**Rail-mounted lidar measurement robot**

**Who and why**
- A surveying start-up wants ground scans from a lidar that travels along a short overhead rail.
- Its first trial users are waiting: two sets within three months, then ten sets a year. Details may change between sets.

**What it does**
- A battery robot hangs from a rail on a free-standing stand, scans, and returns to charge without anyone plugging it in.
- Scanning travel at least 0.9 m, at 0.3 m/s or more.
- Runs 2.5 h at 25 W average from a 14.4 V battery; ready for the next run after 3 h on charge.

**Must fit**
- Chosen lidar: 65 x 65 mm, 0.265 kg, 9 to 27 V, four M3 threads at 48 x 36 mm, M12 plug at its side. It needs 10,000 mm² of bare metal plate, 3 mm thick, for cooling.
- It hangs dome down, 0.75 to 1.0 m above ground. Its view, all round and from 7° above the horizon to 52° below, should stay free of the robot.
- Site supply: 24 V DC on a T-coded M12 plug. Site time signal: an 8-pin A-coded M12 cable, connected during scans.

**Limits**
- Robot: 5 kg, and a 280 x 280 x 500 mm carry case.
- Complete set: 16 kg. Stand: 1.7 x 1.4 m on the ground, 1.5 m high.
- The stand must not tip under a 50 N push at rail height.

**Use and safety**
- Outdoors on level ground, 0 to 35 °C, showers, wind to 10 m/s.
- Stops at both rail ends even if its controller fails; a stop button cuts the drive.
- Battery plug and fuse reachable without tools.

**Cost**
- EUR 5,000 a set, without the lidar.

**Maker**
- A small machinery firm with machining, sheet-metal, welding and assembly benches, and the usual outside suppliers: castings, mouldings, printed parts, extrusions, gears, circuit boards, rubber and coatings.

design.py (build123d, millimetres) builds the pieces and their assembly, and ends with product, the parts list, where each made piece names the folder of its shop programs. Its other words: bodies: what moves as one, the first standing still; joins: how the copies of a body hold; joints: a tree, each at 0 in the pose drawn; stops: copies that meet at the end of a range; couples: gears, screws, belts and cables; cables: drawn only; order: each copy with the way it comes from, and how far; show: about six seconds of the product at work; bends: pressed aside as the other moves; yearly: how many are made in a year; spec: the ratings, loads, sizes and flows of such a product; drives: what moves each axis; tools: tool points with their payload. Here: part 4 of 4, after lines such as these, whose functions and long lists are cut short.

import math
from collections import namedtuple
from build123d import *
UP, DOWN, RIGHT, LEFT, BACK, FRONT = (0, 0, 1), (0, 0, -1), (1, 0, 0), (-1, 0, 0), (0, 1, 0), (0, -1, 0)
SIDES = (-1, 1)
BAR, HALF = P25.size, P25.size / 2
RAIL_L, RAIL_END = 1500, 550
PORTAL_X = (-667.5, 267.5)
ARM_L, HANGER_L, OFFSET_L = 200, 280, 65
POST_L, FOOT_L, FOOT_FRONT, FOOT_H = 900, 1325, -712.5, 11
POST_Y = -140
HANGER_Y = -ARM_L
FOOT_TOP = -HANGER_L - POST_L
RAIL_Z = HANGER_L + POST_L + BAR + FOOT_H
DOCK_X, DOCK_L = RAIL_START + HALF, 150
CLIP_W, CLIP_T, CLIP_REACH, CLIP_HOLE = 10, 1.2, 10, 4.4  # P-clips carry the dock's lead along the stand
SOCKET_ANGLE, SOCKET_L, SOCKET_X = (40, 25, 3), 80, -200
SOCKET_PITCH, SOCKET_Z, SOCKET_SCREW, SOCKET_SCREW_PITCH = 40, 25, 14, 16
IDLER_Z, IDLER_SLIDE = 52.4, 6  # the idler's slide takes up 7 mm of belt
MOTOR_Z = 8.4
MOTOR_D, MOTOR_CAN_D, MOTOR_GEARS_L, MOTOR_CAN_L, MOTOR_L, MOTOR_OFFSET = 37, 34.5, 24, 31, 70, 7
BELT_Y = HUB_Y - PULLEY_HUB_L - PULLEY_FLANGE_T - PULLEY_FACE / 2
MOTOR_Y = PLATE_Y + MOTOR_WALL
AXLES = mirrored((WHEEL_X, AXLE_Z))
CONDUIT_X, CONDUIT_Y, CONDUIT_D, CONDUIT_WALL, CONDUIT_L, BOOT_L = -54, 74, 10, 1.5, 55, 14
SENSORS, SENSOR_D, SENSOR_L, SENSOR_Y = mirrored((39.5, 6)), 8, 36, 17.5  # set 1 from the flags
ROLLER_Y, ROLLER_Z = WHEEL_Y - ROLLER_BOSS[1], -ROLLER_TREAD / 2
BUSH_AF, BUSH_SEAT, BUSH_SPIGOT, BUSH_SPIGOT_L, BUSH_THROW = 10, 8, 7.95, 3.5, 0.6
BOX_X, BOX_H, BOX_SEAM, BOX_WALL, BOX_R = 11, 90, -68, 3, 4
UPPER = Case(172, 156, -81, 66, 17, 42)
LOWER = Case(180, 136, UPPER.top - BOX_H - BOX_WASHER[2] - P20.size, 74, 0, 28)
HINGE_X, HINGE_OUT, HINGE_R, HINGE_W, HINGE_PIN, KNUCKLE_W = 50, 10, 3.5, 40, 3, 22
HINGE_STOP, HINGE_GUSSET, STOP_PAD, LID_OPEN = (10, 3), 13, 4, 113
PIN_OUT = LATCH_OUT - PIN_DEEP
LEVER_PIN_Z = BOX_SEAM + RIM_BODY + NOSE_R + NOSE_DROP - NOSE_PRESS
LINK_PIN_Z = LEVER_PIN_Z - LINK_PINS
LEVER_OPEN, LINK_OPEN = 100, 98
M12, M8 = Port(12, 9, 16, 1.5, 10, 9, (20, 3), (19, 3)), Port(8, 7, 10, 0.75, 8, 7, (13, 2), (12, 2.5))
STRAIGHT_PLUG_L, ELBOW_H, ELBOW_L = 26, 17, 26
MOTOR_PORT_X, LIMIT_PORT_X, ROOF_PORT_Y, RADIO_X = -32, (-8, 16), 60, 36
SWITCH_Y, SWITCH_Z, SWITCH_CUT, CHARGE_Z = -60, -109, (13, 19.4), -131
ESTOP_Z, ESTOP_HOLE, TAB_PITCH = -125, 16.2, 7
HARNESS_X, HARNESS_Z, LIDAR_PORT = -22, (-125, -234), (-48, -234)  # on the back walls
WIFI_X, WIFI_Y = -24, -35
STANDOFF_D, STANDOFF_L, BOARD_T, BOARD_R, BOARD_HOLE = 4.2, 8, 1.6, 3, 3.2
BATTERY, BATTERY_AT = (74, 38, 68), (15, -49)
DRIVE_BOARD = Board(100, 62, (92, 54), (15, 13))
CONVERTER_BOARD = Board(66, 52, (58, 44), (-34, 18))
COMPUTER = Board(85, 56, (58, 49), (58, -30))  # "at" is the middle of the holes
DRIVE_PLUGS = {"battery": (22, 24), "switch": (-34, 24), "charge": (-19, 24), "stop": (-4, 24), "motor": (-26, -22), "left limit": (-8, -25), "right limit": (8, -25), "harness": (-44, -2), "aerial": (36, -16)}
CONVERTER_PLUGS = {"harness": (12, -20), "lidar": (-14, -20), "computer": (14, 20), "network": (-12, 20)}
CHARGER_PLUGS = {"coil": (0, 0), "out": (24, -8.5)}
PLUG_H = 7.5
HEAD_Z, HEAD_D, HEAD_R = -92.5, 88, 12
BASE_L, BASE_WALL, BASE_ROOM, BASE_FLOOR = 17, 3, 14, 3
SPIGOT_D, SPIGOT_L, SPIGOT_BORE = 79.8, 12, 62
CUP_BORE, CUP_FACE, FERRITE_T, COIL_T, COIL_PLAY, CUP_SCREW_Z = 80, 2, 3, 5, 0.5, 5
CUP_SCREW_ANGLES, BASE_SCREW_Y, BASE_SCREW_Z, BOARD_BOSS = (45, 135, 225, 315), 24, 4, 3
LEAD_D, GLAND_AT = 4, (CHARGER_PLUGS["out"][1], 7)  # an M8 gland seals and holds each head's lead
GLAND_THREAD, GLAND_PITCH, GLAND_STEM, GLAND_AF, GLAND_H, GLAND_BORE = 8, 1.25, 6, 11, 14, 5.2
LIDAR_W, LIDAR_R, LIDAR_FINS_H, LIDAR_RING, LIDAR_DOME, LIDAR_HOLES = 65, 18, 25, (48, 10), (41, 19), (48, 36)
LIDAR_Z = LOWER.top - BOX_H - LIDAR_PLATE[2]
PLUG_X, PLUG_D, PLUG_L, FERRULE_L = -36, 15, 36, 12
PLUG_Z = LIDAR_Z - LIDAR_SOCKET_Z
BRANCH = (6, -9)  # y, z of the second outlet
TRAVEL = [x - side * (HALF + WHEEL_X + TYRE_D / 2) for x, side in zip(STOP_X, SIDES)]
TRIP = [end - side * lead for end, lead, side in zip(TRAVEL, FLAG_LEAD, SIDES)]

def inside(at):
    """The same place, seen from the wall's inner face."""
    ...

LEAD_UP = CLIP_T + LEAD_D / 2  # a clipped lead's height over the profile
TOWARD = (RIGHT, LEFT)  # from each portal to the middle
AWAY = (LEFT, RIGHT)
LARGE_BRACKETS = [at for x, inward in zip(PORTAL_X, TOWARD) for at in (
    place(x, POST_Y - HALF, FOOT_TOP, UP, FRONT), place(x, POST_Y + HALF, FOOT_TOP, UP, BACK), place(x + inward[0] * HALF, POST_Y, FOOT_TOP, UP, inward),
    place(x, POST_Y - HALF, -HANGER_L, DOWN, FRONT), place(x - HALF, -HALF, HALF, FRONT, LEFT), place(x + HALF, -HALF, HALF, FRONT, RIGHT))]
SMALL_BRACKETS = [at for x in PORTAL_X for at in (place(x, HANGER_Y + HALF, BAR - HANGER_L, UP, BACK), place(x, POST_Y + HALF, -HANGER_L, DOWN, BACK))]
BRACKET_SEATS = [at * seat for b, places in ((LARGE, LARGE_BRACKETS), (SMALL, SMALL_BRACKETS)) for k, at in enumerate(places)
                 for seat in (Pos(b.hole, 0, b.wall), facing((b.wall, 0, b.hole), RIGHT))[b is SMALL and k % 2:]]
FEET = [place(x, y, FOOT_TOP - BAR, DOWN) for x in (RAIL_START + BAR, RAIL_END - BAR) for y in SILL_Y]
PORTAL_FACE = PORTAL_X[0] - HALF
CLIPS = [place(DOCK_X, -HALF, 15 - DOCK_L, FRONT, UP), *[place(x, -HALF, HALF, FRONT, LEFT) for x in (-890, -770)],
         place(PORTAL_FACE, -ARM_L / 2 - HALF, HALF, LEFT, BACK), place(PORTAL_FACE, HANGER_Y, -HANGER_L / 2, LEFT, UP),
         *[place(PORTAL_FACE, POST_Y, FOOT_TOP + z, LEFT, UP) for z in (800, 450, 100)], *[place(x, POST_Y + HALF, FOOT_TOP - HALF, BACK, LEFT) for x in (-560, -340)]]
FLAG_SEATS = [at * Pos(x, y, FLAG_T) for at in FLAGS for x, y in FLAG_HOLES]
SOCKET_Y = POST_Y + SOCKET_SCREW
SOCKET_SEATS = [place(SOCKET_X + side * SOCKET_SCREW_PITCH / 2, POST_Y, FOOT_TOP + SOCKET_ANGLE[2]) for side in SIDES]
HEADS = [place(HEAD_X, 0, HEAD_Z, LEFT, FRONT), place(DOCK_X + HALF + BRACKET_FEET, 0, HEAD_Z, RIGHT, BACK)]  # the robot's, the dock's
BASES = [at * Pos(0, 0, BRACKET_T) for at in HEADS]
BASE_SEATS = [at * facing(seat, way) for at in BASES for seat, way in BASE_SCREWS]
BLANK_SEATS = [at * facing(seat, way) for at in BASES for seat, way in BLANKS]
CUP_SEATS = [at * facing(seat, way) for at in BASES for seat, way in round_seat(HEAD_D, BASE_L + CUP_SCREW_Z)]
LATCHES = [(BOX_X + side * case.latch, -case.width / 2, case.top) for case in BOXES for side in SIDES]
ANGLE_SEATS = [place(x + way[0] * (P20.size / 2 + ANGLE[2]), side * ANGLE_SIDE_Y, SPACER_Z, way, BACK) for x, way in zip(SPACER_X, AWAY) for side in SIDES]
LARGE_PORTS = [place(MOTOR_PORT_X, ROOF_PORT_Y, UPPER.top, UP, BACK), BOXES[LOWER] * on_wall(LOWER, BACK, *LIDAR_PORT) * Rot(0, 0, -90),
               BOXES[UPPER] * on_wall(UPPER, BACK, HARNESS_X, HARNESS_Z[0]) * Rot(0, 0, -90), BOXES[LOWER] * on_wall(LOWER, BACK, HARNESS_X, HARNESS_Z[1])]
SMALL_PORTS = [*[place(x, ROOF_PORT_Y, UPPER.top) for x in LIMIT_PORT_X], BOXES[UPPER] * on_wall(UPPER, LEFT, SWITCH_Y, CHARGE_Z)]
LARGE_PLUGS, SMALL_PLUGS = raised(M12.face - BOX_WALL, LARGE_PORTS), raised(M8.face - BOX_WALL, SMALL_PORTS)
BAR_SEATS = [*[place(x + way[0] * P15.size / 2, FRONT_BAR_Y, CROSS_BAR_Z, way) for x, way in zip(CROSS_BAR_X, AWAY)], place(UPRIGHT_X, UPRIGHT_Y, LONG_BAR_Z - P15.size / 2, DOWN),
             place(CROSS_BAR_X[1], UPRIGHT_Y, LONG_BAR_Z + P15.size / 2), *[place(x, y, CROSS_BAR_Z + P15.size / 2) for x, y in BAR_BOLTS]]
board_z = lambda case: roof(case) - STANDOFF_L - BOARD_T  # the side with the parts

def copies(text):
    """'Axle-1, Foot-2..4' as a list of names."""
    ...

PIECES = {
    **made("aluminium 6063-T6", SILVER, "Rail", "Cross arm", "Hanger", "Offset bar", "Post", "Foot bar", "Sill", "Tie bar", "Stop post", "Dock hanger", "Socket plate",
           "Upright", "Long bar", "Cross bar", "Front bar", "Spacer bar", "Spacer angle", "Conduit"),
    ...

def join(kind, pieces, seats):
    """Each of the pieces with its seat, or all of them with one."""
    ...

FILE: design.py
JOINS = [
    *join("press", "Arm cap-1..4", "Cross arm-1..2, Offset bar-1..2"),
    *join("press", "Dowel-1..2, Axle bearing outer-1..2", "Drive housing-1"),
    *join("press", "Pulley pin-1, Pulley bearing inner-1", "Motor pulley-1, Pulley pin-1"),
    *join("press", "Axle bearing inner-3..4", "Axle-1..2"),
    *join("press", "Tyre-1..2", "Wheel-1..2"),
    *join("press", "Roller bearing outer-1..2", "Roller-1"),
    *join("glue", "Conduit-1", "Motor cover-1"),
    *join("press", "Conduit boot-1", "Conduit-1"),
    *join("clamp", "Boot tie-1", "Conduit boot-1"),
    *join("press", "Hinge pin-1..4", "Upper box-1, Lower box-1"),
    *join("glue", "Upper gasket-1, Lower gasket-1, Battery pad-1", "Upper lid-1, Lower lid-1, Upper chassis-1"),
    *join("glue", "Cover gasket-1, Head gasket-1..2", "Bearing plate-1, Head bracket-1..2"),
    *join("glue", "Heat block-1, Heat pad-1", "Lower chassis-1, Heat block-1"),  # thermal epoxy; the pad is self-adhesive
    *join("snap", "Vent plug-1, Main switch-1", "Lower lid-1, Upper box-1"),
    *join("snap", "Grommet-1..2", "Head base-1..2"),
    *join("press", "Press stud-1..2, Board standoff-1..4", "Upper chassis-1"),  # these and the next are clinched
    *join("press", "Board standoff-5..8, Computer standoff-1..4", "Lower chassis-1"),
    *join("press", "Head insert-1..4, Head insert-9..12", "Head bracket-1"),  # these and the next are knurled and melted in
    *join("press", "Head insert-5..8, Head insert-13..14", "Head bracket-2"),
    *join("solder", "Computer ports-1, Processor-1", "Computer-1"),
    *join("glue", "Ferrite-1..2, Coil-1..2", "Head base-1..2, Ferrite-1..2"),
]


# Order of assembly

def put(names, way=None, travel=0, **more):
    return [{"put": [names] if names.startswith("@") else copies(names), **({"from": way, "travel": travel} if way else {}), **more}]


def group(name, way, travel, *steps, **more):
    """Built on the bench, then brought in as one."""
    return [{"group": name, "steps": sum(steps, [])}] + put("@" + name, way, travel, **more)


def axis_of(at):
    return tuple(at.z_axis.direction)


def straight_in(piece, places, travel, numbers=None):
    """Each copy comes in along its own axis."""
    return [step for k in numbers or range(1, len(places) + 1) for step in put(f"{piece}-{k}", axis_of(places[k - 1]), travel)]


def hammered(nut, seats, numbers=None):
    """Hammer nuts drop into the slot and turn a quarter."""
    return [{**step, "turn": {"at": tuple(seats[k - 1].position), "axis": step["from"], "angle": 90}} for k in numbers or range(1, len(seats) + 1) for step in straight_in(nut, seats, 12, [k])]


def bracket(piece, places, number, *screws):
    return hammered("Bracket nut", BRACKET_SEATS, screws) + straight_in(piece, places, 30, [number]) + straight_in("Bracket screw", BRACKET_SEATS, 12, screws)


def large(*numbers):
    return [step for k in numbers for step in bracket("Large bracket", LARGE_BRACKETS, k, 2 * k - 1, 2 * k)]


def portal(k):
    """The post, offset, hanger and cross arm of the left (1) or right (2) portal."""
    first, screw = 6 * k - 5, 2 * len(LARGE_BRACKETS) + 3 * k - 2
    return sum([
        put(f"Post-{k}", UP, 30), large(first, first + 1, first + 2),
        put(f"Offset bar-{k}", UP, 30), put(f"Post screw-{k}", UP, 40), large(first + 3), bracket("Small bracket", SMALL_BRACKETS, 2 * k, screw + 2),
        put(f"Hanger-{k}", FRONT, 30), put(f"Hanger screw-{k}", FRONT, 40), bracket("Small bracket", SMALL_BRACKETS, 2 * k - 1, screw, screw + 1),
        put(f"Cross arm-{k}", UP, 30), put(f"Arm screw-{k}", UP, 45), put(f"Arm cap-{k}", FRONT, 12), put(f"Arm cap-{k + 2}", BACK, 12)], [])


def head(k):
    """Closes the robot's (1) or the dock's (2) charging head."""
    way, side = axis_of(HEADS[k - 1]), (FRONT, BACK)[k - 1]
    screws = range(4 * k - 3, 4 * k + 1)
    return group(f"head {k}", way, 50, put(f"Head base-{k}"), put(f"Cable gland-{k}, Gland seal-{k}, Gland ring-{k}", side, 10), put(f"Gland nut-{k}", tuple(-Vector(side)), 6),
                 put(f"Grommet-{k}", way, 8), straight_in("Blanking screw", BLANK_SEATS, 8, range(3 * k - 2, 3 * k + 1)), put(f"Ferrite-{k}", way, 10), put(f"Coil-{k}", way, 10),
                 group(f"cup {k}", way, 30, put(f"Head cup-{k}"), put(f"Large O-ring-{k}", TOWARD[k - 1], 15)),
                 straight_in("Cup screw", CUP_SEATS, 12, screws)) + straight_in("Base screw", BASE_SEATS, 12, screws)


def head_bracket(k):
    way = axis_of(HEADS[k - 1])
    return group(f"bracket {k}", way, 30, put(f"Head bracket-{k}"), straight_in("Head insert", BASE_SEATS, 8, range(4 * k - 3, 4 * k + 1)),
                 put(("Head insert-9..12", "Head insert-13..14")[k - 1], TOWARD[k - 1], 8), put(f"Edge screw-{2 * k - 1}..{2 * k}", (FRONT, BACK)[k - 1], 12), put(f"Head gasket-{k}", way, 12))


def socket(name, nut, at):
    """It goes in from inside, and its nut from outside."""
    return put(name, axis_of(inside(at)), 14) + put(nut, axis_of(at), 10)


def seals(first, last, way):
    return [step for k in range(first, last + 1) for step in put(f"Seal ring-{k}, Seal lip-{k}", way, 5)]


def wall_seats(first, way):
    """Four wall spacers with their O-rings."""
    return put(f"Wall spacer-{first}..{first + 3}", way, 6) + put(f"Small O-ring-{first}..{first + 3}", way, 5)


def latch(k):
    steps = [put(f"Latch link-{k}, Latch lever-{k}"), put(f"Lever rivet-{k}", RIGHT, 24)]
    return group(f"latch {k}", None, 0, *steps, path=[(0, 0, 2), (0, -20, 0)]) + put(f"Link rivet-{k}", AWAY[(k - 1) % 2], 24)


def axle(k):
    return group(f"axle {k}", FRONT, 20, put(f"Axle-{k}"), put(f"Axle pulley-{k}", FRONT, 70), put(f"Axle set screw-{2 * k - 1}", UP, 8), put(f"Axle set screw-{2 * k}", LEFT, 8),
                 put(f"Axle shim-{k}", FRONT, 50), bearing("Axle", k + 2, BACK))


def wheel(k):
    return sum([put(f"Wheel spacer-{k}", FRONT, 45), put(f"Wheel flange-{k}", FRONT, 35), put(f"Key-{k}", UP, 5),
                group(f"wheel {k}", FRONT, 30, put(f"Wheel-{k}"), put(f"Tyre-{k}", BACK, 15)),
                put(f"Wave washer-{k}", FRONT, 15), put(f"Wheel washer-{k}", FRONT, 15), put(f"Wheel nut-{k}", FRONT, 15)], [])


def bearing(piece, k, way):
    return put(f"{piece} bearing inner-{k}, {piece} bearing outer-{k}", way, 40)


STAND_STEPS = [
    put("Tie bar-1"), put("Tie bar screw-1", LEFT, 20), put("Tie bar screw-2", RIGHT, 20), put("Foot bar-1..2", BACK, POST_Y - FOOT_FRONT + BAR),
    put("Sill screw-1..2", FRONT, 20), put("Sill screw-3..4", BACK, 20), put("Sill-1..2", LEFT, RAIL_END - PORTAL_X[0] + BAR),
    hammered("Foot nut", FEET), straight_in("Foot", FEET, 10), portal(1), portal(2), put("Rail-1", BACK, 30), large(5, 6, 11, 12),
    hammered("Flag nut", FLAG_SEATS), put("Limit flag-1..2", BACK, 10), put("Flag screw-1..4", BACK, 15),
    hammered("Socket plate nut", SOCKET_SEATS), put("Socket plate-1", UP, 30), put("Socket plate screw-1..2", UP, 12), put("Power socket-1, Panel socket-1", BACK, 15), put("Panel socket nut-1..2", FRONT, 12),
]
CARRIAGE_STEPS = [
    put("Bearing plate-1"), put("Gear motor-1, Motor encoder-1, Motor shaft-1", BACK, 30), put("Motor washer-1..4", FRONT, 5), put("Motor bolt-1..4", FRONT, 12),
    group("motor pulley", FRONT, 20, put("Motor pulley-1"), put("Pulley pin-1", FRONT, 10), bearing("Pulley", 1, FRONT)),
    put("Motor set screw-1", DOWN, 8), put("Motor set screw-2", RIGHT, 8), axle(1), axle(2),
    group("idler", FRONT, 20, put("Idler post-1"), bearing("Idler", 2, FRONT), bearing("Idler", 1, FRONT), put("Idler washer-1", FRONT, 5), put("Idler screw-1", FRONT, 10)),
    put("Tension washer-1", BACK, 5), put("Tension screw-1", BACK, 15),
    put("Belt-1", in_place="wound"),  # the endless belt is laid over the pulleys with the idler slid up
    group("housing", FRONT, 80, put("Drive housing-1"), bearing("Axle", 1, BACK), bearing("Axle", 2, BACK), put("Dowel-1..2", BACK, 12)),
    put("Bearing plate screw-1..2", BACK, 20), put("Cover block-1..2", BACK, 20), put("Block screw-1..2", BACK, 35),
    # With all shafts in their bearings, the tension screw is pulled down with 30 N on a spring balance and tightened: 25 N in each span
    put("Cover gasket-1", BACK, 75), group("cover", BACK, 75, put("Motor cover-1"), put("Conduit-1", DOWN, 15), put("Conduit boot-1", DOWN, 10), put("Boot tie-1", in_place="tied")),
    seals(23, 26, BACK), put("Cover bolt-1..4", BACK, 30), put("Cover screw-1..2", LEFT, 12), put("Cover screw-3..4", RIGHT, 12),
    group("crosspiece", FRONT, 60, put("Crosspiece-1"), put("Bonding bolt-1", FRONT, 12),
          *[group(f"switch {k}", BACK, 12, put(f"Limit switch-{k}"), put(f"Limit switch nut-{k}", FRONT, 12)) for k in (1, 2)],
          group("left upright", BACK, 20, put("Upright-1"), put("Upright nut-1, Upright nut-3, Upright nut-5, Guard nut-1", UP, 60)),
          group("right upright", BACK, 20, put("Upright-2"), put("Upright nut-2, Upright nut-4, Upright nut-6, Guard nut-2", UP, 60)),
          put("Upright screw-1..6", FRONT, 12), put("Lower guard-1", BACK, 20), put("Guard screw-1..2", BACK, 12)),
    put("Housing screw-1..4", FRONT, 15), wheel(1), wheel(2), put("Eccentric bush-1", FRONT, 15), put("Roller shim-1", FRONT, 5),
    group("roller", FRONT, 20, put("Roller-1"), bearing("Roller", 1, FRONT), put("Roller sleeve-1", BACK, 15), bearing("Roller", 2, BACK)),
    put("Roller bolt-1", FRONT, 40), put("Roller washer-1", BACK, 12), put("Roller nut-1", BACK, 12),
    put("Long bar-1", DOWN, 20), put("Bar washer-3", DOWN, 5), put("Bar screw-3", DOWN, 30),
    group("bars", DOWN, 20, put("Front bar-1"), put("Cross bar-1", LEFT, 20), put("Cross bar-2", RIGHT, 20),
          straight_in("Bar washer", BAR_SEATS, 5, (1, 2)), straight_in("Bar screw", BAR_SEATS, 30, (1, 2))),
    put("Long bar bolt-1..2", DOWN, 40), put("Bar washer-4", UP, 12), put("Bar nut-1", UP, 12),
]
UPPER_STEPS = [
    group("upper box", DOWN, 30, put("Upper box-1"), wall_seats(1, DOWN), head_bracket(1), seals(13, 16, RIGHT), put("Head bolt-1..4", RIGHT, 14),
          group("upper chassis", DOWN, 100, put("Upper chassis-1"), put("Press stud-1..2, Board standoff-1..4", UP, 12), put("Drive board-1", DOWN, 10), put("Board screw-1..4", DOWN, 10)),
          seals(1, 4, DOWN), put("Cross bar bolt-1..4", DOWN, 35), put("Box washer-1..4", UP, 28),
          socket("Unit socket-1", "Panel socket nut-3", LARGE_PORTS[0]), socket("Harness socket-1", "Panel socket nut-5", LARGE_PORTS[2]),
          *[socket(name, f"Small socket nut-{k}", at) for k, (name, at) in enumerate(zip(copies("Limit socket-1..2, Charge socket-1"), SMALL_PORTS), 1)],
          put("Vent hood-1", FRONT, 12), put("Vent hood nut-1", BACK, 8), put("Main switch-1", LEFT, 25), put("Stop button-1, Stop button head-1", BACK, 40), put("Stop button nut-1", FRONT, 35)),
    put("Bar washer-5..8", UP, 12), put("Bar nut-2..5", UP, 12), put("Radio aerial-1", UP, 12), put("Aerial nut-1", DOWN, 8),
    put("Charger board-1", LEFT, 15), put("Charger screw-1..4", LEFT, 10), head(1), put("Unit plug-1, Limit plug-1..2", UP, 12), put("Charge plug-1", LEFT, 12), put("Harness plug-1", BACK, 12),
    put("Battery pad-1", DOWN, 70), put("Battery-1", DOWN, 75), put("Battery strap-1", DOWN, 75), put("Strap nut-1..2", DOWN, 12),
]
UPPER_LID = group("upper lid", DOWN, 30, put("Upper lid-1"), put("Upper gasket-1", UP, 5), wall_seats(5, UP), put("Lid plate-1..2", UP, 25), seals(5, 8, UP), put("Box washer-5..8", DOWN, 5),
                  *[group(f"spacer {k}", DOWN, 25, put(f"Spacer bar-{k}"), put(f"Angle nut-{2 * k - 1}..{2 * k}, Lid nut-{2 * k - 1}..{2 * k}", FRONT, 120)) for k in (1, 2)], put("Lid screw-1..4", UP, 15))
LOWER_BOX = sum([
    group("lower box", DOWN, 30, put("Lower box-1"), wall_seats(9, DOWN),
          group("lower chassis", DOWN, 80, put("Lower chassis-1"), put("Board standoff-5..8, Computer standoff-1..4", UP, 12), put("Heat block-1", DOWN, 10), put("Converter board-1", DOWN, 10), put("Board screw-5..8", DOWN, 10)),
          seals(9, 12, DOWN), put("Lower box bolt-1..4", DOWN, 20), put("Spacer angle-1..2", UP, 20), put("Lower box nut-1..4", UP, 12), put("Wifi aerial-1", UP, 12), put("Aerial nut-2", DOWN, 8),
          put("Heat pad-1", DOWN, 5), put("Computer-1, Computer ports-1, Processor-1", DOWN, 70), put("Computer screw-1..4", DOWN, 10),
          socket("Unit socket-2", "Panel socket nut-4", LARGE_PORTS[1]), socket("Harness socket-2", "Panel socket nut-6", LARGE_PORTS[3])),
    straight_in("Angle washer", ANGLE_SEATS, 5), straight_in("Angle screw", ANGLE_SEATS, 10), put("Unit plug-2, Harness plug-2", BACK, 12)], [])
LOWER_LID = group("lower lid", DOWN, 30, put("Lower lid-1"), put("Lower gasket-1", UP, 5), put("Vent plug-1", LEFT, 10),
                  group("lidar", DOWN, 20, put("Lidar plate-1"), put("Lidar body-1, Lidar collar-1, Lidar dome-1, Lidar scanner-1", DOWN, 20), put("Lidar screw-1..4", UP, 12)),
                  put("Plug clamp-1", DOWN, 25), seals(17, 22, UP), put("Lidar plate screw-1..4, Clamp screw-1..2", UP, 20), put("Lidar plate nut-1..6", DOWN, 10),
                  put("Splitter plug-1, Tether outlet-1, Link outlet-1", LEFT, 40))
hung = lambda k: put(f"Hinge pin-{k}", LEFT, 42) + put(f"Hinge pin-{k + 1}", RIGHT, 42) + latch(k) + latch(k + 1)
ROBOT_STEPS = [*CARRIAGE_STEPS, *UPPER_STEPS, UPPER_LID, hung(1), LOWER_BOX, LOWER_LID, hung(3)]
END_STEPS = [
    # Each post slides in from the rail's end with its locating plate and its screw's head in the slot, and is tightened through the rail
    group("left stop", LEFT, 150, put("Stop post-1"), put("Locating plate-1", DOWN, 6), put("Rail screw-1", DOWN, 20)),
    group("right stop", RIGHT, 55, put("Stop post-2"), put("Locating plate-2", DOWN, 6), put("Rail screw-2", DOWN, 20)),
    group("dock hanger", LEFT, 30, put("Dock hanger-1"), put("Locating plate-3", UP, 6), put("Rail screw-3", UP, 20)), head_bracket(2), put("Dock screw-1..2", LEFT, 35),
    put("Transmitter-1", RIGHT, 40), put("Charger screw-5..8", RIGHT, 40), head(2), put("Power plug-1, Cable plug-1", BACK, 15),
    hammered("Clip nut", CLIPS), straight_in("Lead clip", CLIPS, 8), straight_in("Clip screw", CLIPS, 12),
]
ORDER = sum(STAND_STEPS, []) + group("robot", RIGHT, RAIL_END + 150, *ROBOT_STEPS) + sum(END_STEPS, [])


# Bodies and joints

def all_put(steps):
    return [name for step in steps for name in (all_put(step["steps"]) if "group" in step else step["put"]) if not name.startswith("@")]


def world(x, y, z):
    return (x, y, RAIL_Z + z)


def hinge(name, on, at, axis, **more):
    return {"name": name, "type": "hinge", "on": on, "moves": name, "at": world(*at), "axis": axis, **more}


WHEELS = {"left wheel": 1, "right wheel": 2}
LATCH_NAMES = [f"{box} {side}" for box in ("upper", "lower") for side in ("left", "right")]
MOVING = {
    **{name: copies(f"Axle-{k}, Axle pulley-{k}, Axle set screw-{2 * k - 1}..{2 * k}, Axle shim-{k}, Axle bearing inner-{k}, Axle bearing inner-{k + 2}, Wheel spacer-{k}, Wheel flange-{k}, Key-{k}, "
                    f"Wheel-{k}, Tyre-{k}, Wave washer-{k}, Wheel washer-{k}, Wheel nut-{k}") for name, k in WHEELS.items()},
    "motor shaft": copies("Motor shaft-1, Motor pulley-1, Motor set screw-1..2, Pulley pin-1, Pulley bearing inner-1"),
    "idler": copies("Idler bearing outer-1..2"),
    "roller": copies("Roller-1, Roller bearing outer-1..2"),
    "upper lid": all_put(UPPER_LID + LOWER_BOX) + copies("Hinge pin-3..4"),
    "lower lid": [name for name in all_put(LOWER_LID) if name != "Lidar scanner-1"],
    "scan": ["Lidar scanner-1"],
    **{f"{name} link": copies(f"Latch link-{k}, Link rivet-{k}, Lever rivet-{k}") for k, name in enumerate(LATCH_NAMES, 1)},
    **{f"{name} lever": [f"Latch lever-{k}"] for k, name in enumerate(LATCH_NAMES, 1)},
}
CARRIAGE = [name for name in all_put(sum(ROBOT_STEPS, [])) if not any(name in body for body in MOVING.values())]
unlatched = lambda box: {f"{box} {side} {part}": angle for side in ("left", "right") for part, angle in (("lever", 90), ("link", 60))}
lid_hinge = lambda case: (BOX_X, case.width / 2 + HINGE_OUT, case.top + BOX_SEAM)
JOINTS = [
    {"name": "travel", "type": "slide", "on": "stand", "moves": "carriage", "at": world(0, 0, HALF), "axis": RIGHT, "range": TRAVEL},
    *[hinge(name, "carriage", (x, 0, z), BACK) for name, (x, z) in zip(WHEELS, AXLES)],
    hinge("motor shaft", "carriage", (0, MOTOR_Y, MOTOR_Z), BACK),
    hinge("idler", "carriage", (0, BELT_Y, IDLER_Z), BACK),
    hinge("roller", "carriage", (BUSH_THROW, 0, ROLLER_Z), BACK),
    # The upper lid swings down with the lower box on it, and bares the battery, its plug and the fuse
    hinge("upper lid", "carriage", lid_hinge(UPPER), RIGHT, range=[0, LID_OPEN], after=unlatched("upper"), holds_by=["Latch lever-1", "Upper box-1"]),
    hinge("lower lid", "upper lid", lid_hinge(LOWER), RIGHT, range=[0, LID_OPEN], after=unlatched("lower"), holds_by=["Latch lever-3", "Lower box-1"]),
    hinge("scan", "lower lid", (BOX_X, 0, LIDAR_Z - LIDAR_FINS_H), DOWN),
]
for k, (name, (x, y, z)) in enumerate(zip(LATCH_NAMES, LATCHES), 1):
    box = ("Upper box-1", "Lower box-1")[k > 2]
    JOINTS += [hinge(f"{name} link", ("upper lid", "lower lid")[k > 2], (x, y - PIN_OUT, z + LINK_PIN_Z), RIGHT, range=[0, LINK_OPEN], after={f"{name} lever": 90}, holds_by=[f"Latch lever-{k}", box]),
               hinge(f"{name} lever", f"{name} link", (x, y - PIN_OUT, z + LEVER_PIN_Z), RIGHT, range=[0, LEVER_OPEN], holds_by=[f"Latch lever-{k}", box])]


# Cables

def cable(d, corners, first="carriage", last=None, hung=0, widest=8, finish="black rubber"):
    """A cable along corners, each rounded as widely as its legs allow; the last body carries the points from hung on."""
    corners = [Vector(world(*at)) for at in corners]
    legs = [b - a for a, b in zip(corners, corners[1:])]
    turns = [0, *(math.radians(a.get_angle(b)) for a, b in zip(legs, legs[1:])), 0]
    fits = [leg.length / (math.tan(a / 2) + math.tan(b / 2) or 1e-9) for leg, a, b in zip(legs, turns, turns[1:])]
    points = [(corners[0], legs[0].normalized())]
    for k, turn in enumerate(turns[1:-1]):
        radius, way = min(fits[k], fits[k + 1], widest * d), legs[k].normalized()
        inward = (legs[k + 1] - way * legs[k + 1].dot(way)).normalized()
        start, steps = corners[k + 1] - way * radius * math.tan(turn / 2), math.ceil(turn / 0.6)
        for a in (turn * i / steps for i in range(steps + 1)):
            points.append((start + (way * math.sin(a) + inward * (1 - math.cos(a))) * radius, way * math.cos(a) + inward * math.sin(a)))
    points.append((corners[-1], legs[-1].normalized()))
    points = [point for point, after in zip(points, points[1:]) if (after[0] - point[0]).length > 0.01] + points[-1:]
    return {"d": d, "finish": finish, "through": [[last if last and k >= hung % len(points) else first, tuple(at), tuple(way)] for k, (at, way) in enumerate(points)]}


def to_plug(name, z, case=UPPER, pin=0):
    """The last two corners of a lead that rises into a plug of a hanging board."""
    board, plugs = (DRIVE_BOARD, DRIVE_PLUGS) if case is UPPER else (CONVERTER_BOARD, CONVERTER_PLUGS)
    x, y = board.at[0] + plugs[name][0] + pin, board.at[1] - plugs[name][1]
    return [(x, y, z), (x, y, board_z(case) - (PLUG_H if name != "aerial" else 3.5))]


def on(at, *points):
    """Points counted from a place."""
    return [tuple((at * Pos(*point)).position - Vector(0, 0, RAIL_Z)) for point in points]


MOTOR_LEAD_Y, MOTOR_LEAD_Z, AISLE_X = MOTOR_Y + MOTOR_L - 8, 50, -32
COIL_Z, HEAD_PLUG_Z, FLOOR_Z = BASE_L + SPIGOT_L + FERRITE_T + COIL_T / 2, BOARD_BOSS + BOARD_T + PLUG_H, 4 - RAIL_Z
SENSOR_END = SENSOR_Y + SENSOR_L
SWITCH_END, STOP_END = BOX_X - UPPER.length / 2 + 20, UPPER.width / 2 - 34
PORT = (COMPUTER.at[0] - 54.5, COMPUTER.at[1] - 18, board_z(LOWER) - 7)
HEADER = (COMPUTER.at[0] - 20, COMPUTER.at[1] + COMPUTER.holes[1] / 2)
OUTLET_X, GROUND_PLUGS = PLUG_X - PLUG_L - FERRULE_L, [(SOCKET_X + side * SOCKET_PITCH / 2, SOCKET_Y + 45, FOOT_TOP + SOCKET_Z) for side in SIDES]
from_head = lambda k, out: on(BASES[k], (CHARGER_PLUGS["out"][0] + 3, *GLAND_AT), (HEAD_D / 2 + GLAND_H + out, *GLAND_AT))
elbow = lambda k, out: on(LARGE_PLUGS[k], (ELBOW_L + out, 0, ELBOW_H), (ELBOW_L, 0, ELBOW_H))  # the last two corners of a lead that ends in a plug
straight = lambda k, out: on(SMALL_PLUGS[k], (0, 0, STRAIGHT_PLUG_L + out), (0, 0, STRAIGHT_PLUG_L))
pigtail = lambda at, port, out: on(inside(at), (0, 0, port.tail), (0, 0, port.tail + out))  # the first two of one that leaves a socket
# The dock's lead hangs in a drip loop under its gland, and runs from clip to clip down to the stand's socket
LEAD_X, LEAD_Y, LEAD_Z, ON_TIE_BAR = PORTAL_FACE - LEAD_UP, -HALF - LEAD_UP, HALF - CLIP_REACH, (POST_Y + HALF + LEAD_UP, FOOT_TOP - HALF + CLIP_REACH)
DOCK_LEAD = [*from_head(1, 30), (DOCK_X, 80, -DOCK_L - 20), *[(DOCK_X - CLIP_REACH, LEAD_Y, z) for z in (-DOCK_L - 20, LEAD_Z)], (LEAD_X - 50, LEAD_Y, LEAD_Z), (LEAD_X, LEAD_Y - 50, LEAD_Z),
             *[(LEAD_X, HANGER_Y + CLIP_REACH, z) for z in (LEAD_Z, 45 - HANGER_L)], *[(LEAD_X, POST_Y + CLIP_REACH, z) for z in (-HANGER_L - 15, FOOT_TOP + 55)],
             (LEAD_X, POST_Y + 60, FOOT_TOP + 20), (LEAD_X + 50, POST_Y + 60, FOOT_TOP + 10), (LEAD_X + 90, *ON_TIE_BAR), (GROUND_PLUGS[0][0] - 80, *ON_TIE_BAR),
             (GROUND_PLUGS[0][0] - 60, -40, FOOT_TOP + 10), (GROUND_PLUGS[0][0], -40, GROUND_PLUGS[0][2]), GROUND_PLUGS[0]]

# Supply rails
#   Battery, 12 to 16.8 V, 5 A fuse in a holder: battery lead, drive board, main switch, then all below.
#   Charger, in the head: 2 A, then 16.8 V until its 3 h timer ends, by the charge lead, whose third core reads the pack's thermistor (0 to 44 C).
#     It sheds what it doesn't need by shorting its coil, which the transmitter then no longer feeds.
#     On the dock the controller shuts the computer down and switches the lower box off: 1.9 A are left for the pack, which is 95 % full from flat when the timer ends.
#   Motor rail, the battery's through the stop button: H-bridge DRV8871, limited to 2 A, and by the controller to 12 V mean; gear motor by the six-core motor lead.
#   3.3 V, 0.5 A, drive board, behind a 0.35 A resettable fuse: controller with radio (aerial lead), the limit gates, and the encoder by four cores of the motor lead.
#   Limit switches: battery rail behind a 0.12 A resettable fuse, 20 mA each, by their three-core leads. The far one blocks its direction at the bridge, which then shorts the motor;
#     the dock's lets only 22 % pulses through, so that the robot brakes towards 50 to 100 mm/s, whatever the controller asks, and creeps up to its stop.
#   Lower box, behind a 3 A fuse and the load switch, by the harness, with the serial line: lidar 1.5 A behind a 2 A fuse, with Ethernet, by the lidar loop; 5 V, 3 A for the computer.
#   Dock: 24 V, 2 A from the stand's power socket to the transmitter and its coil. The tether brings the lidar its time signal from the other socket.
#   The scans leave by the computer's aerial. There is no holding brake and no fan. Leads of several cores are drawn as one, without the boards' plugs
#   The motor's lead is threaded through the conduit, and the charge lead through its gland, on the bench; each unplugs at both ends and stays with its cover.
CABLES = [
    cable(5, [(0, MOTOR_LEAD_Y, MOTOR_Z + MOTOR_OFFSET + MOTOR_CAN_D / 2), (0, MOTOR_LEAD_Y, MOTOR_LEAD_Z), (0, CONDUIT_Y, MOTOR_LEAD_Z), (CONDUIT_X, CONDUIT_Y, MOTOR_LEAD_Z), (CONDUIT_X, CONDUIT_Y, -57),
              (-70, 110, -57), *elbow(0, 26)], widest=3.5),  # motor and encoder
    cable(4, [*pigtail(LARGE_PORTS[0], M12, 23), *to_plug("motor", -116)]),
    cable(3.5, [(SENSORS[0][0], SENSOR_END, SENSORS[0][1]), (SENSORS[0][0], 68, SENSORS[0][1]), (-30, 68, -16), (22, 70, -9), *straight(0, 16)]),
    cable(3.5, [(SENSORS[1][0], SENSOR_END, SENSORS[1][1]), (SENSORS[1][0], 68, SENSORS[1][1]), (44, 66, -16), *straight(1, 14)]),
    *[cable(3, [*pigtail(at, M8, 21), *to_plug(name, -112)]) for at, name in zip(SMALL_PORTS, ("left limit", "right limit"))],
    *[cable(d, [(BATTERY_AT[0] + DRIVE_PLUGS["battery"][0] + pin, BATTERY_AT[1] + BATTERY[1] / 2, -130), *to_plug("battery", -130, pin=pin)], finish=finish)
      for d, pin, finish in ((2.4, -4, "red rubber"), (2.4, 0, "black rubber"), (1.4, 4, "white rubber"))],  # the third is the thermistor's
    *[cable(2, [(SWITCH_END, SWITCH_Y, SWITCH_Z + tab), (AISLE_X - 2 * side, SWITCH_Y, SWITCH_Z + tab), (AISLE_X - 2 * side, -30, -119 + 2 * side),
                *to_plug("switch", -119 + 2 * side, pin=-2 * side)], widest=4, finish="red rubber") for side, tab in zip(SIDES, (0, TAB_PITCH))],
    *[cable(2, [(BOX_X + side * TAB_PITCH / 2, STOP_END, ESTOP_Z), *to_plug("stop", ESTOP_Z, pin=1.25 * side)], finish="red rubber") for side in SIDES],
    cable(LEAD_D, [*from_head(0, 14), (-120, SWITCH_Y - 10, -106), *straight(2, 14)], widest=3.5),  # charge lead
    cable(3, [*pigtail(SMALL_PORTS[2], M8, 33), (AISLE_X, -25, CHARGE_Z), *to_plug("charge", CHARGE_Z)], widest=3.5),
    cable(1.2, [(RADIO_X, ROOF_PORT_Y, UPPER.top - 8), (RADIO_X, ROOF_PORT_Y, -108), *to_plug("aerial", -108)]),
    cable(4, [*pigtail(LARGE_PORTS[2], M12, 20), *to_plug("harness", HARNESS_Z[0])]),
    cable(6, [*elbow(2, 22)[::-1], (-70, 104, -181), *elbow(3, 25)], last="upper lid", hung=-5, widest=3.5),  # harness
    *[cable(4, [pigtail(at, M12, 0)[0], *to_plug(name, LIDAR_PORT[1], LOWER)], "upper lid") for at, name in zip(LARGE_PORTS[1::2], ("lidar", "harness"))],
    cable(3, [*to_plug("computer", -228, LOWER)[::-1], (*HEADER, -228), (*HEADER, board_z(LOWER) - 8.5)], "upper lid", finish="red rubber"),  # 5 V and the serial line
    cable(4, [PORT, (-18, *PORT[1:]), (-46, -34, -228), *to_plug("network", -228, LOWER)], "upper lid", finish="blue rubber"),
    cable(1.2, [(WIFI_X, WIFI_Y, LOWER.top - 8), (WIFI_X, WIFI_Y, -223), (82, -42, -223), (82, -42, board_z(LOWER))], "upper lid"),
    cable(6, [*elbow(1, 18)[::-1], (-116, 23, -270), (OUTLET_X - 18, BRANCH[0], PLUG_Z + BRANCH[1]), (OUTLET_X - 2, BRANCH[0], PLUG_Z + BRANCH[1])], "upper lid", "lower lid", hung=-1),  # lidar loop
    cable(7, [(OUTLET_X, 0, PLUG_Z), (-122, 0, PLUG_Z - 6), (-166, 0, -384), (-180, 0, -500), (-116, 0, -640), (20, 20, -900), (120, 120, FLOOR_Z), (20, 330, FLOOR_Z), (GROUND_PLUGS[1][0], 260, FLOOR_Z), (GROUND_PLUGS[1][0], 60, FLOOR_Z),
              (GROUND_PLUGS[1][0], -20, GROUND_PLUGS[1][2]), GROUND_PLUGS[1]], first="lower lid", last="stand", hung=9, widest=40),  # tether
    cable(LEAD_D, DOCK_LEAD, "stand", widest=6),  # dock supply
    *[cable(2, on(at, (-22, 0, COIL_Z), (0, 0, COIL_Z), (0, 0, HEAD_PLUG_Z)), body, widest=3.5, finish="copper") for at, body in zip(BASES, ("carriage", "stand"))],  # both ends of each coil
]

product = {
    "name": "Rail-mounted lidar measurement robot",
    "yearly": 10,
    "pieces": PIECES,
    "bodies": {"stand": all_put(sum(STAND_STEPS + END_STEPS, [])), "carriage": CARRIAGE, **MOVING},
    "joins": JOINS,
    "joints": JOINTS,
    "stops": [*[{"joint": "travel", "at": end, "between": [f"Tyre-{k}", f"Stop post-{k}"]} for k, end in enumerate(TRAVEL, 1)],
              *[{"joint": f"{box.lower()} lid", "at": LID_OPEN, "between": [f"{box} lid-1", f"{box} box-1"]} for box in ("Upper", "Lower")]],
    "bends": [[f"Latch lever-{k}", ("Upper box-1", "Lower box-1")[k > 2]] for k in range(1, 5)],
    "couples": [  # the motor drives the wheels and they drive the travel; the chain is listed from the travel back
        {"follows": "left wheel", "drive": "travel", "friction": True, "between": ["Tyre-1", "Rail-1"]},
        {"follows": "right wheel", "drive": "left wheel", "between": ["Axle pulley-2", "Axle pulley-1"], "belt": "Belt-1"},
        {"follows": "motor shaft", "drive": "left wheel", "between": ["Motor pulley-1", "Axle pulley-1"], "belt": "Belt-1"},
        {"follows": "idler", "drive": "left wheel", "between": ["Idler bearing outer-1", "Axle pulley-1"], "belt": "Belt-1", "crossed": True},
        {"follows": "roller", "drive": "travel", "friction": True, "between": ["Roller-1", "Rail-1"]},
    ],
    "drives": [
        # 0.5 N m at 150 rpm, through 20 to 24 teeth, on 52 mm tyres; the tyres' grip limits the peak
        {"joint": "travel", "by": ["Gear motor-1", "Motor shaft-1"], "rated": 23, "peak": 30, "speed": 340, "brake": False},
        {"joint": "scan", "by": ["Lidar body-1", "Lidar scanner-1"], "rated": 0.002, "peak": 0.005, "speed": 3600, "brake": False},
    ],
    "tools": [{"on": "Lidar plate-1", "at": world(BOX_X, 0, LIDAR_Z - LIDAR_FINS_H), "payload_kg": 0.265}],
    "cables": CABLES,
    "order": ORDER,
    "show": [{"move": {"travel": TRIP[1], "scan": 1080}, "seconds": 1.2}, {"move": {"travel": TRIP[0], "scan": 3780}, "seconds": 3},
             {"move": {"travel": TRAVEL[0], "scan": 5040}, "seconds": 1.4}, {"move": {"travel": 0, "scan": 7020}, "seconds": 2.2}],
    "spec": {"grams": 14600, "volts": 14.4, "watts": 25, "run_hours": 2.5},
}
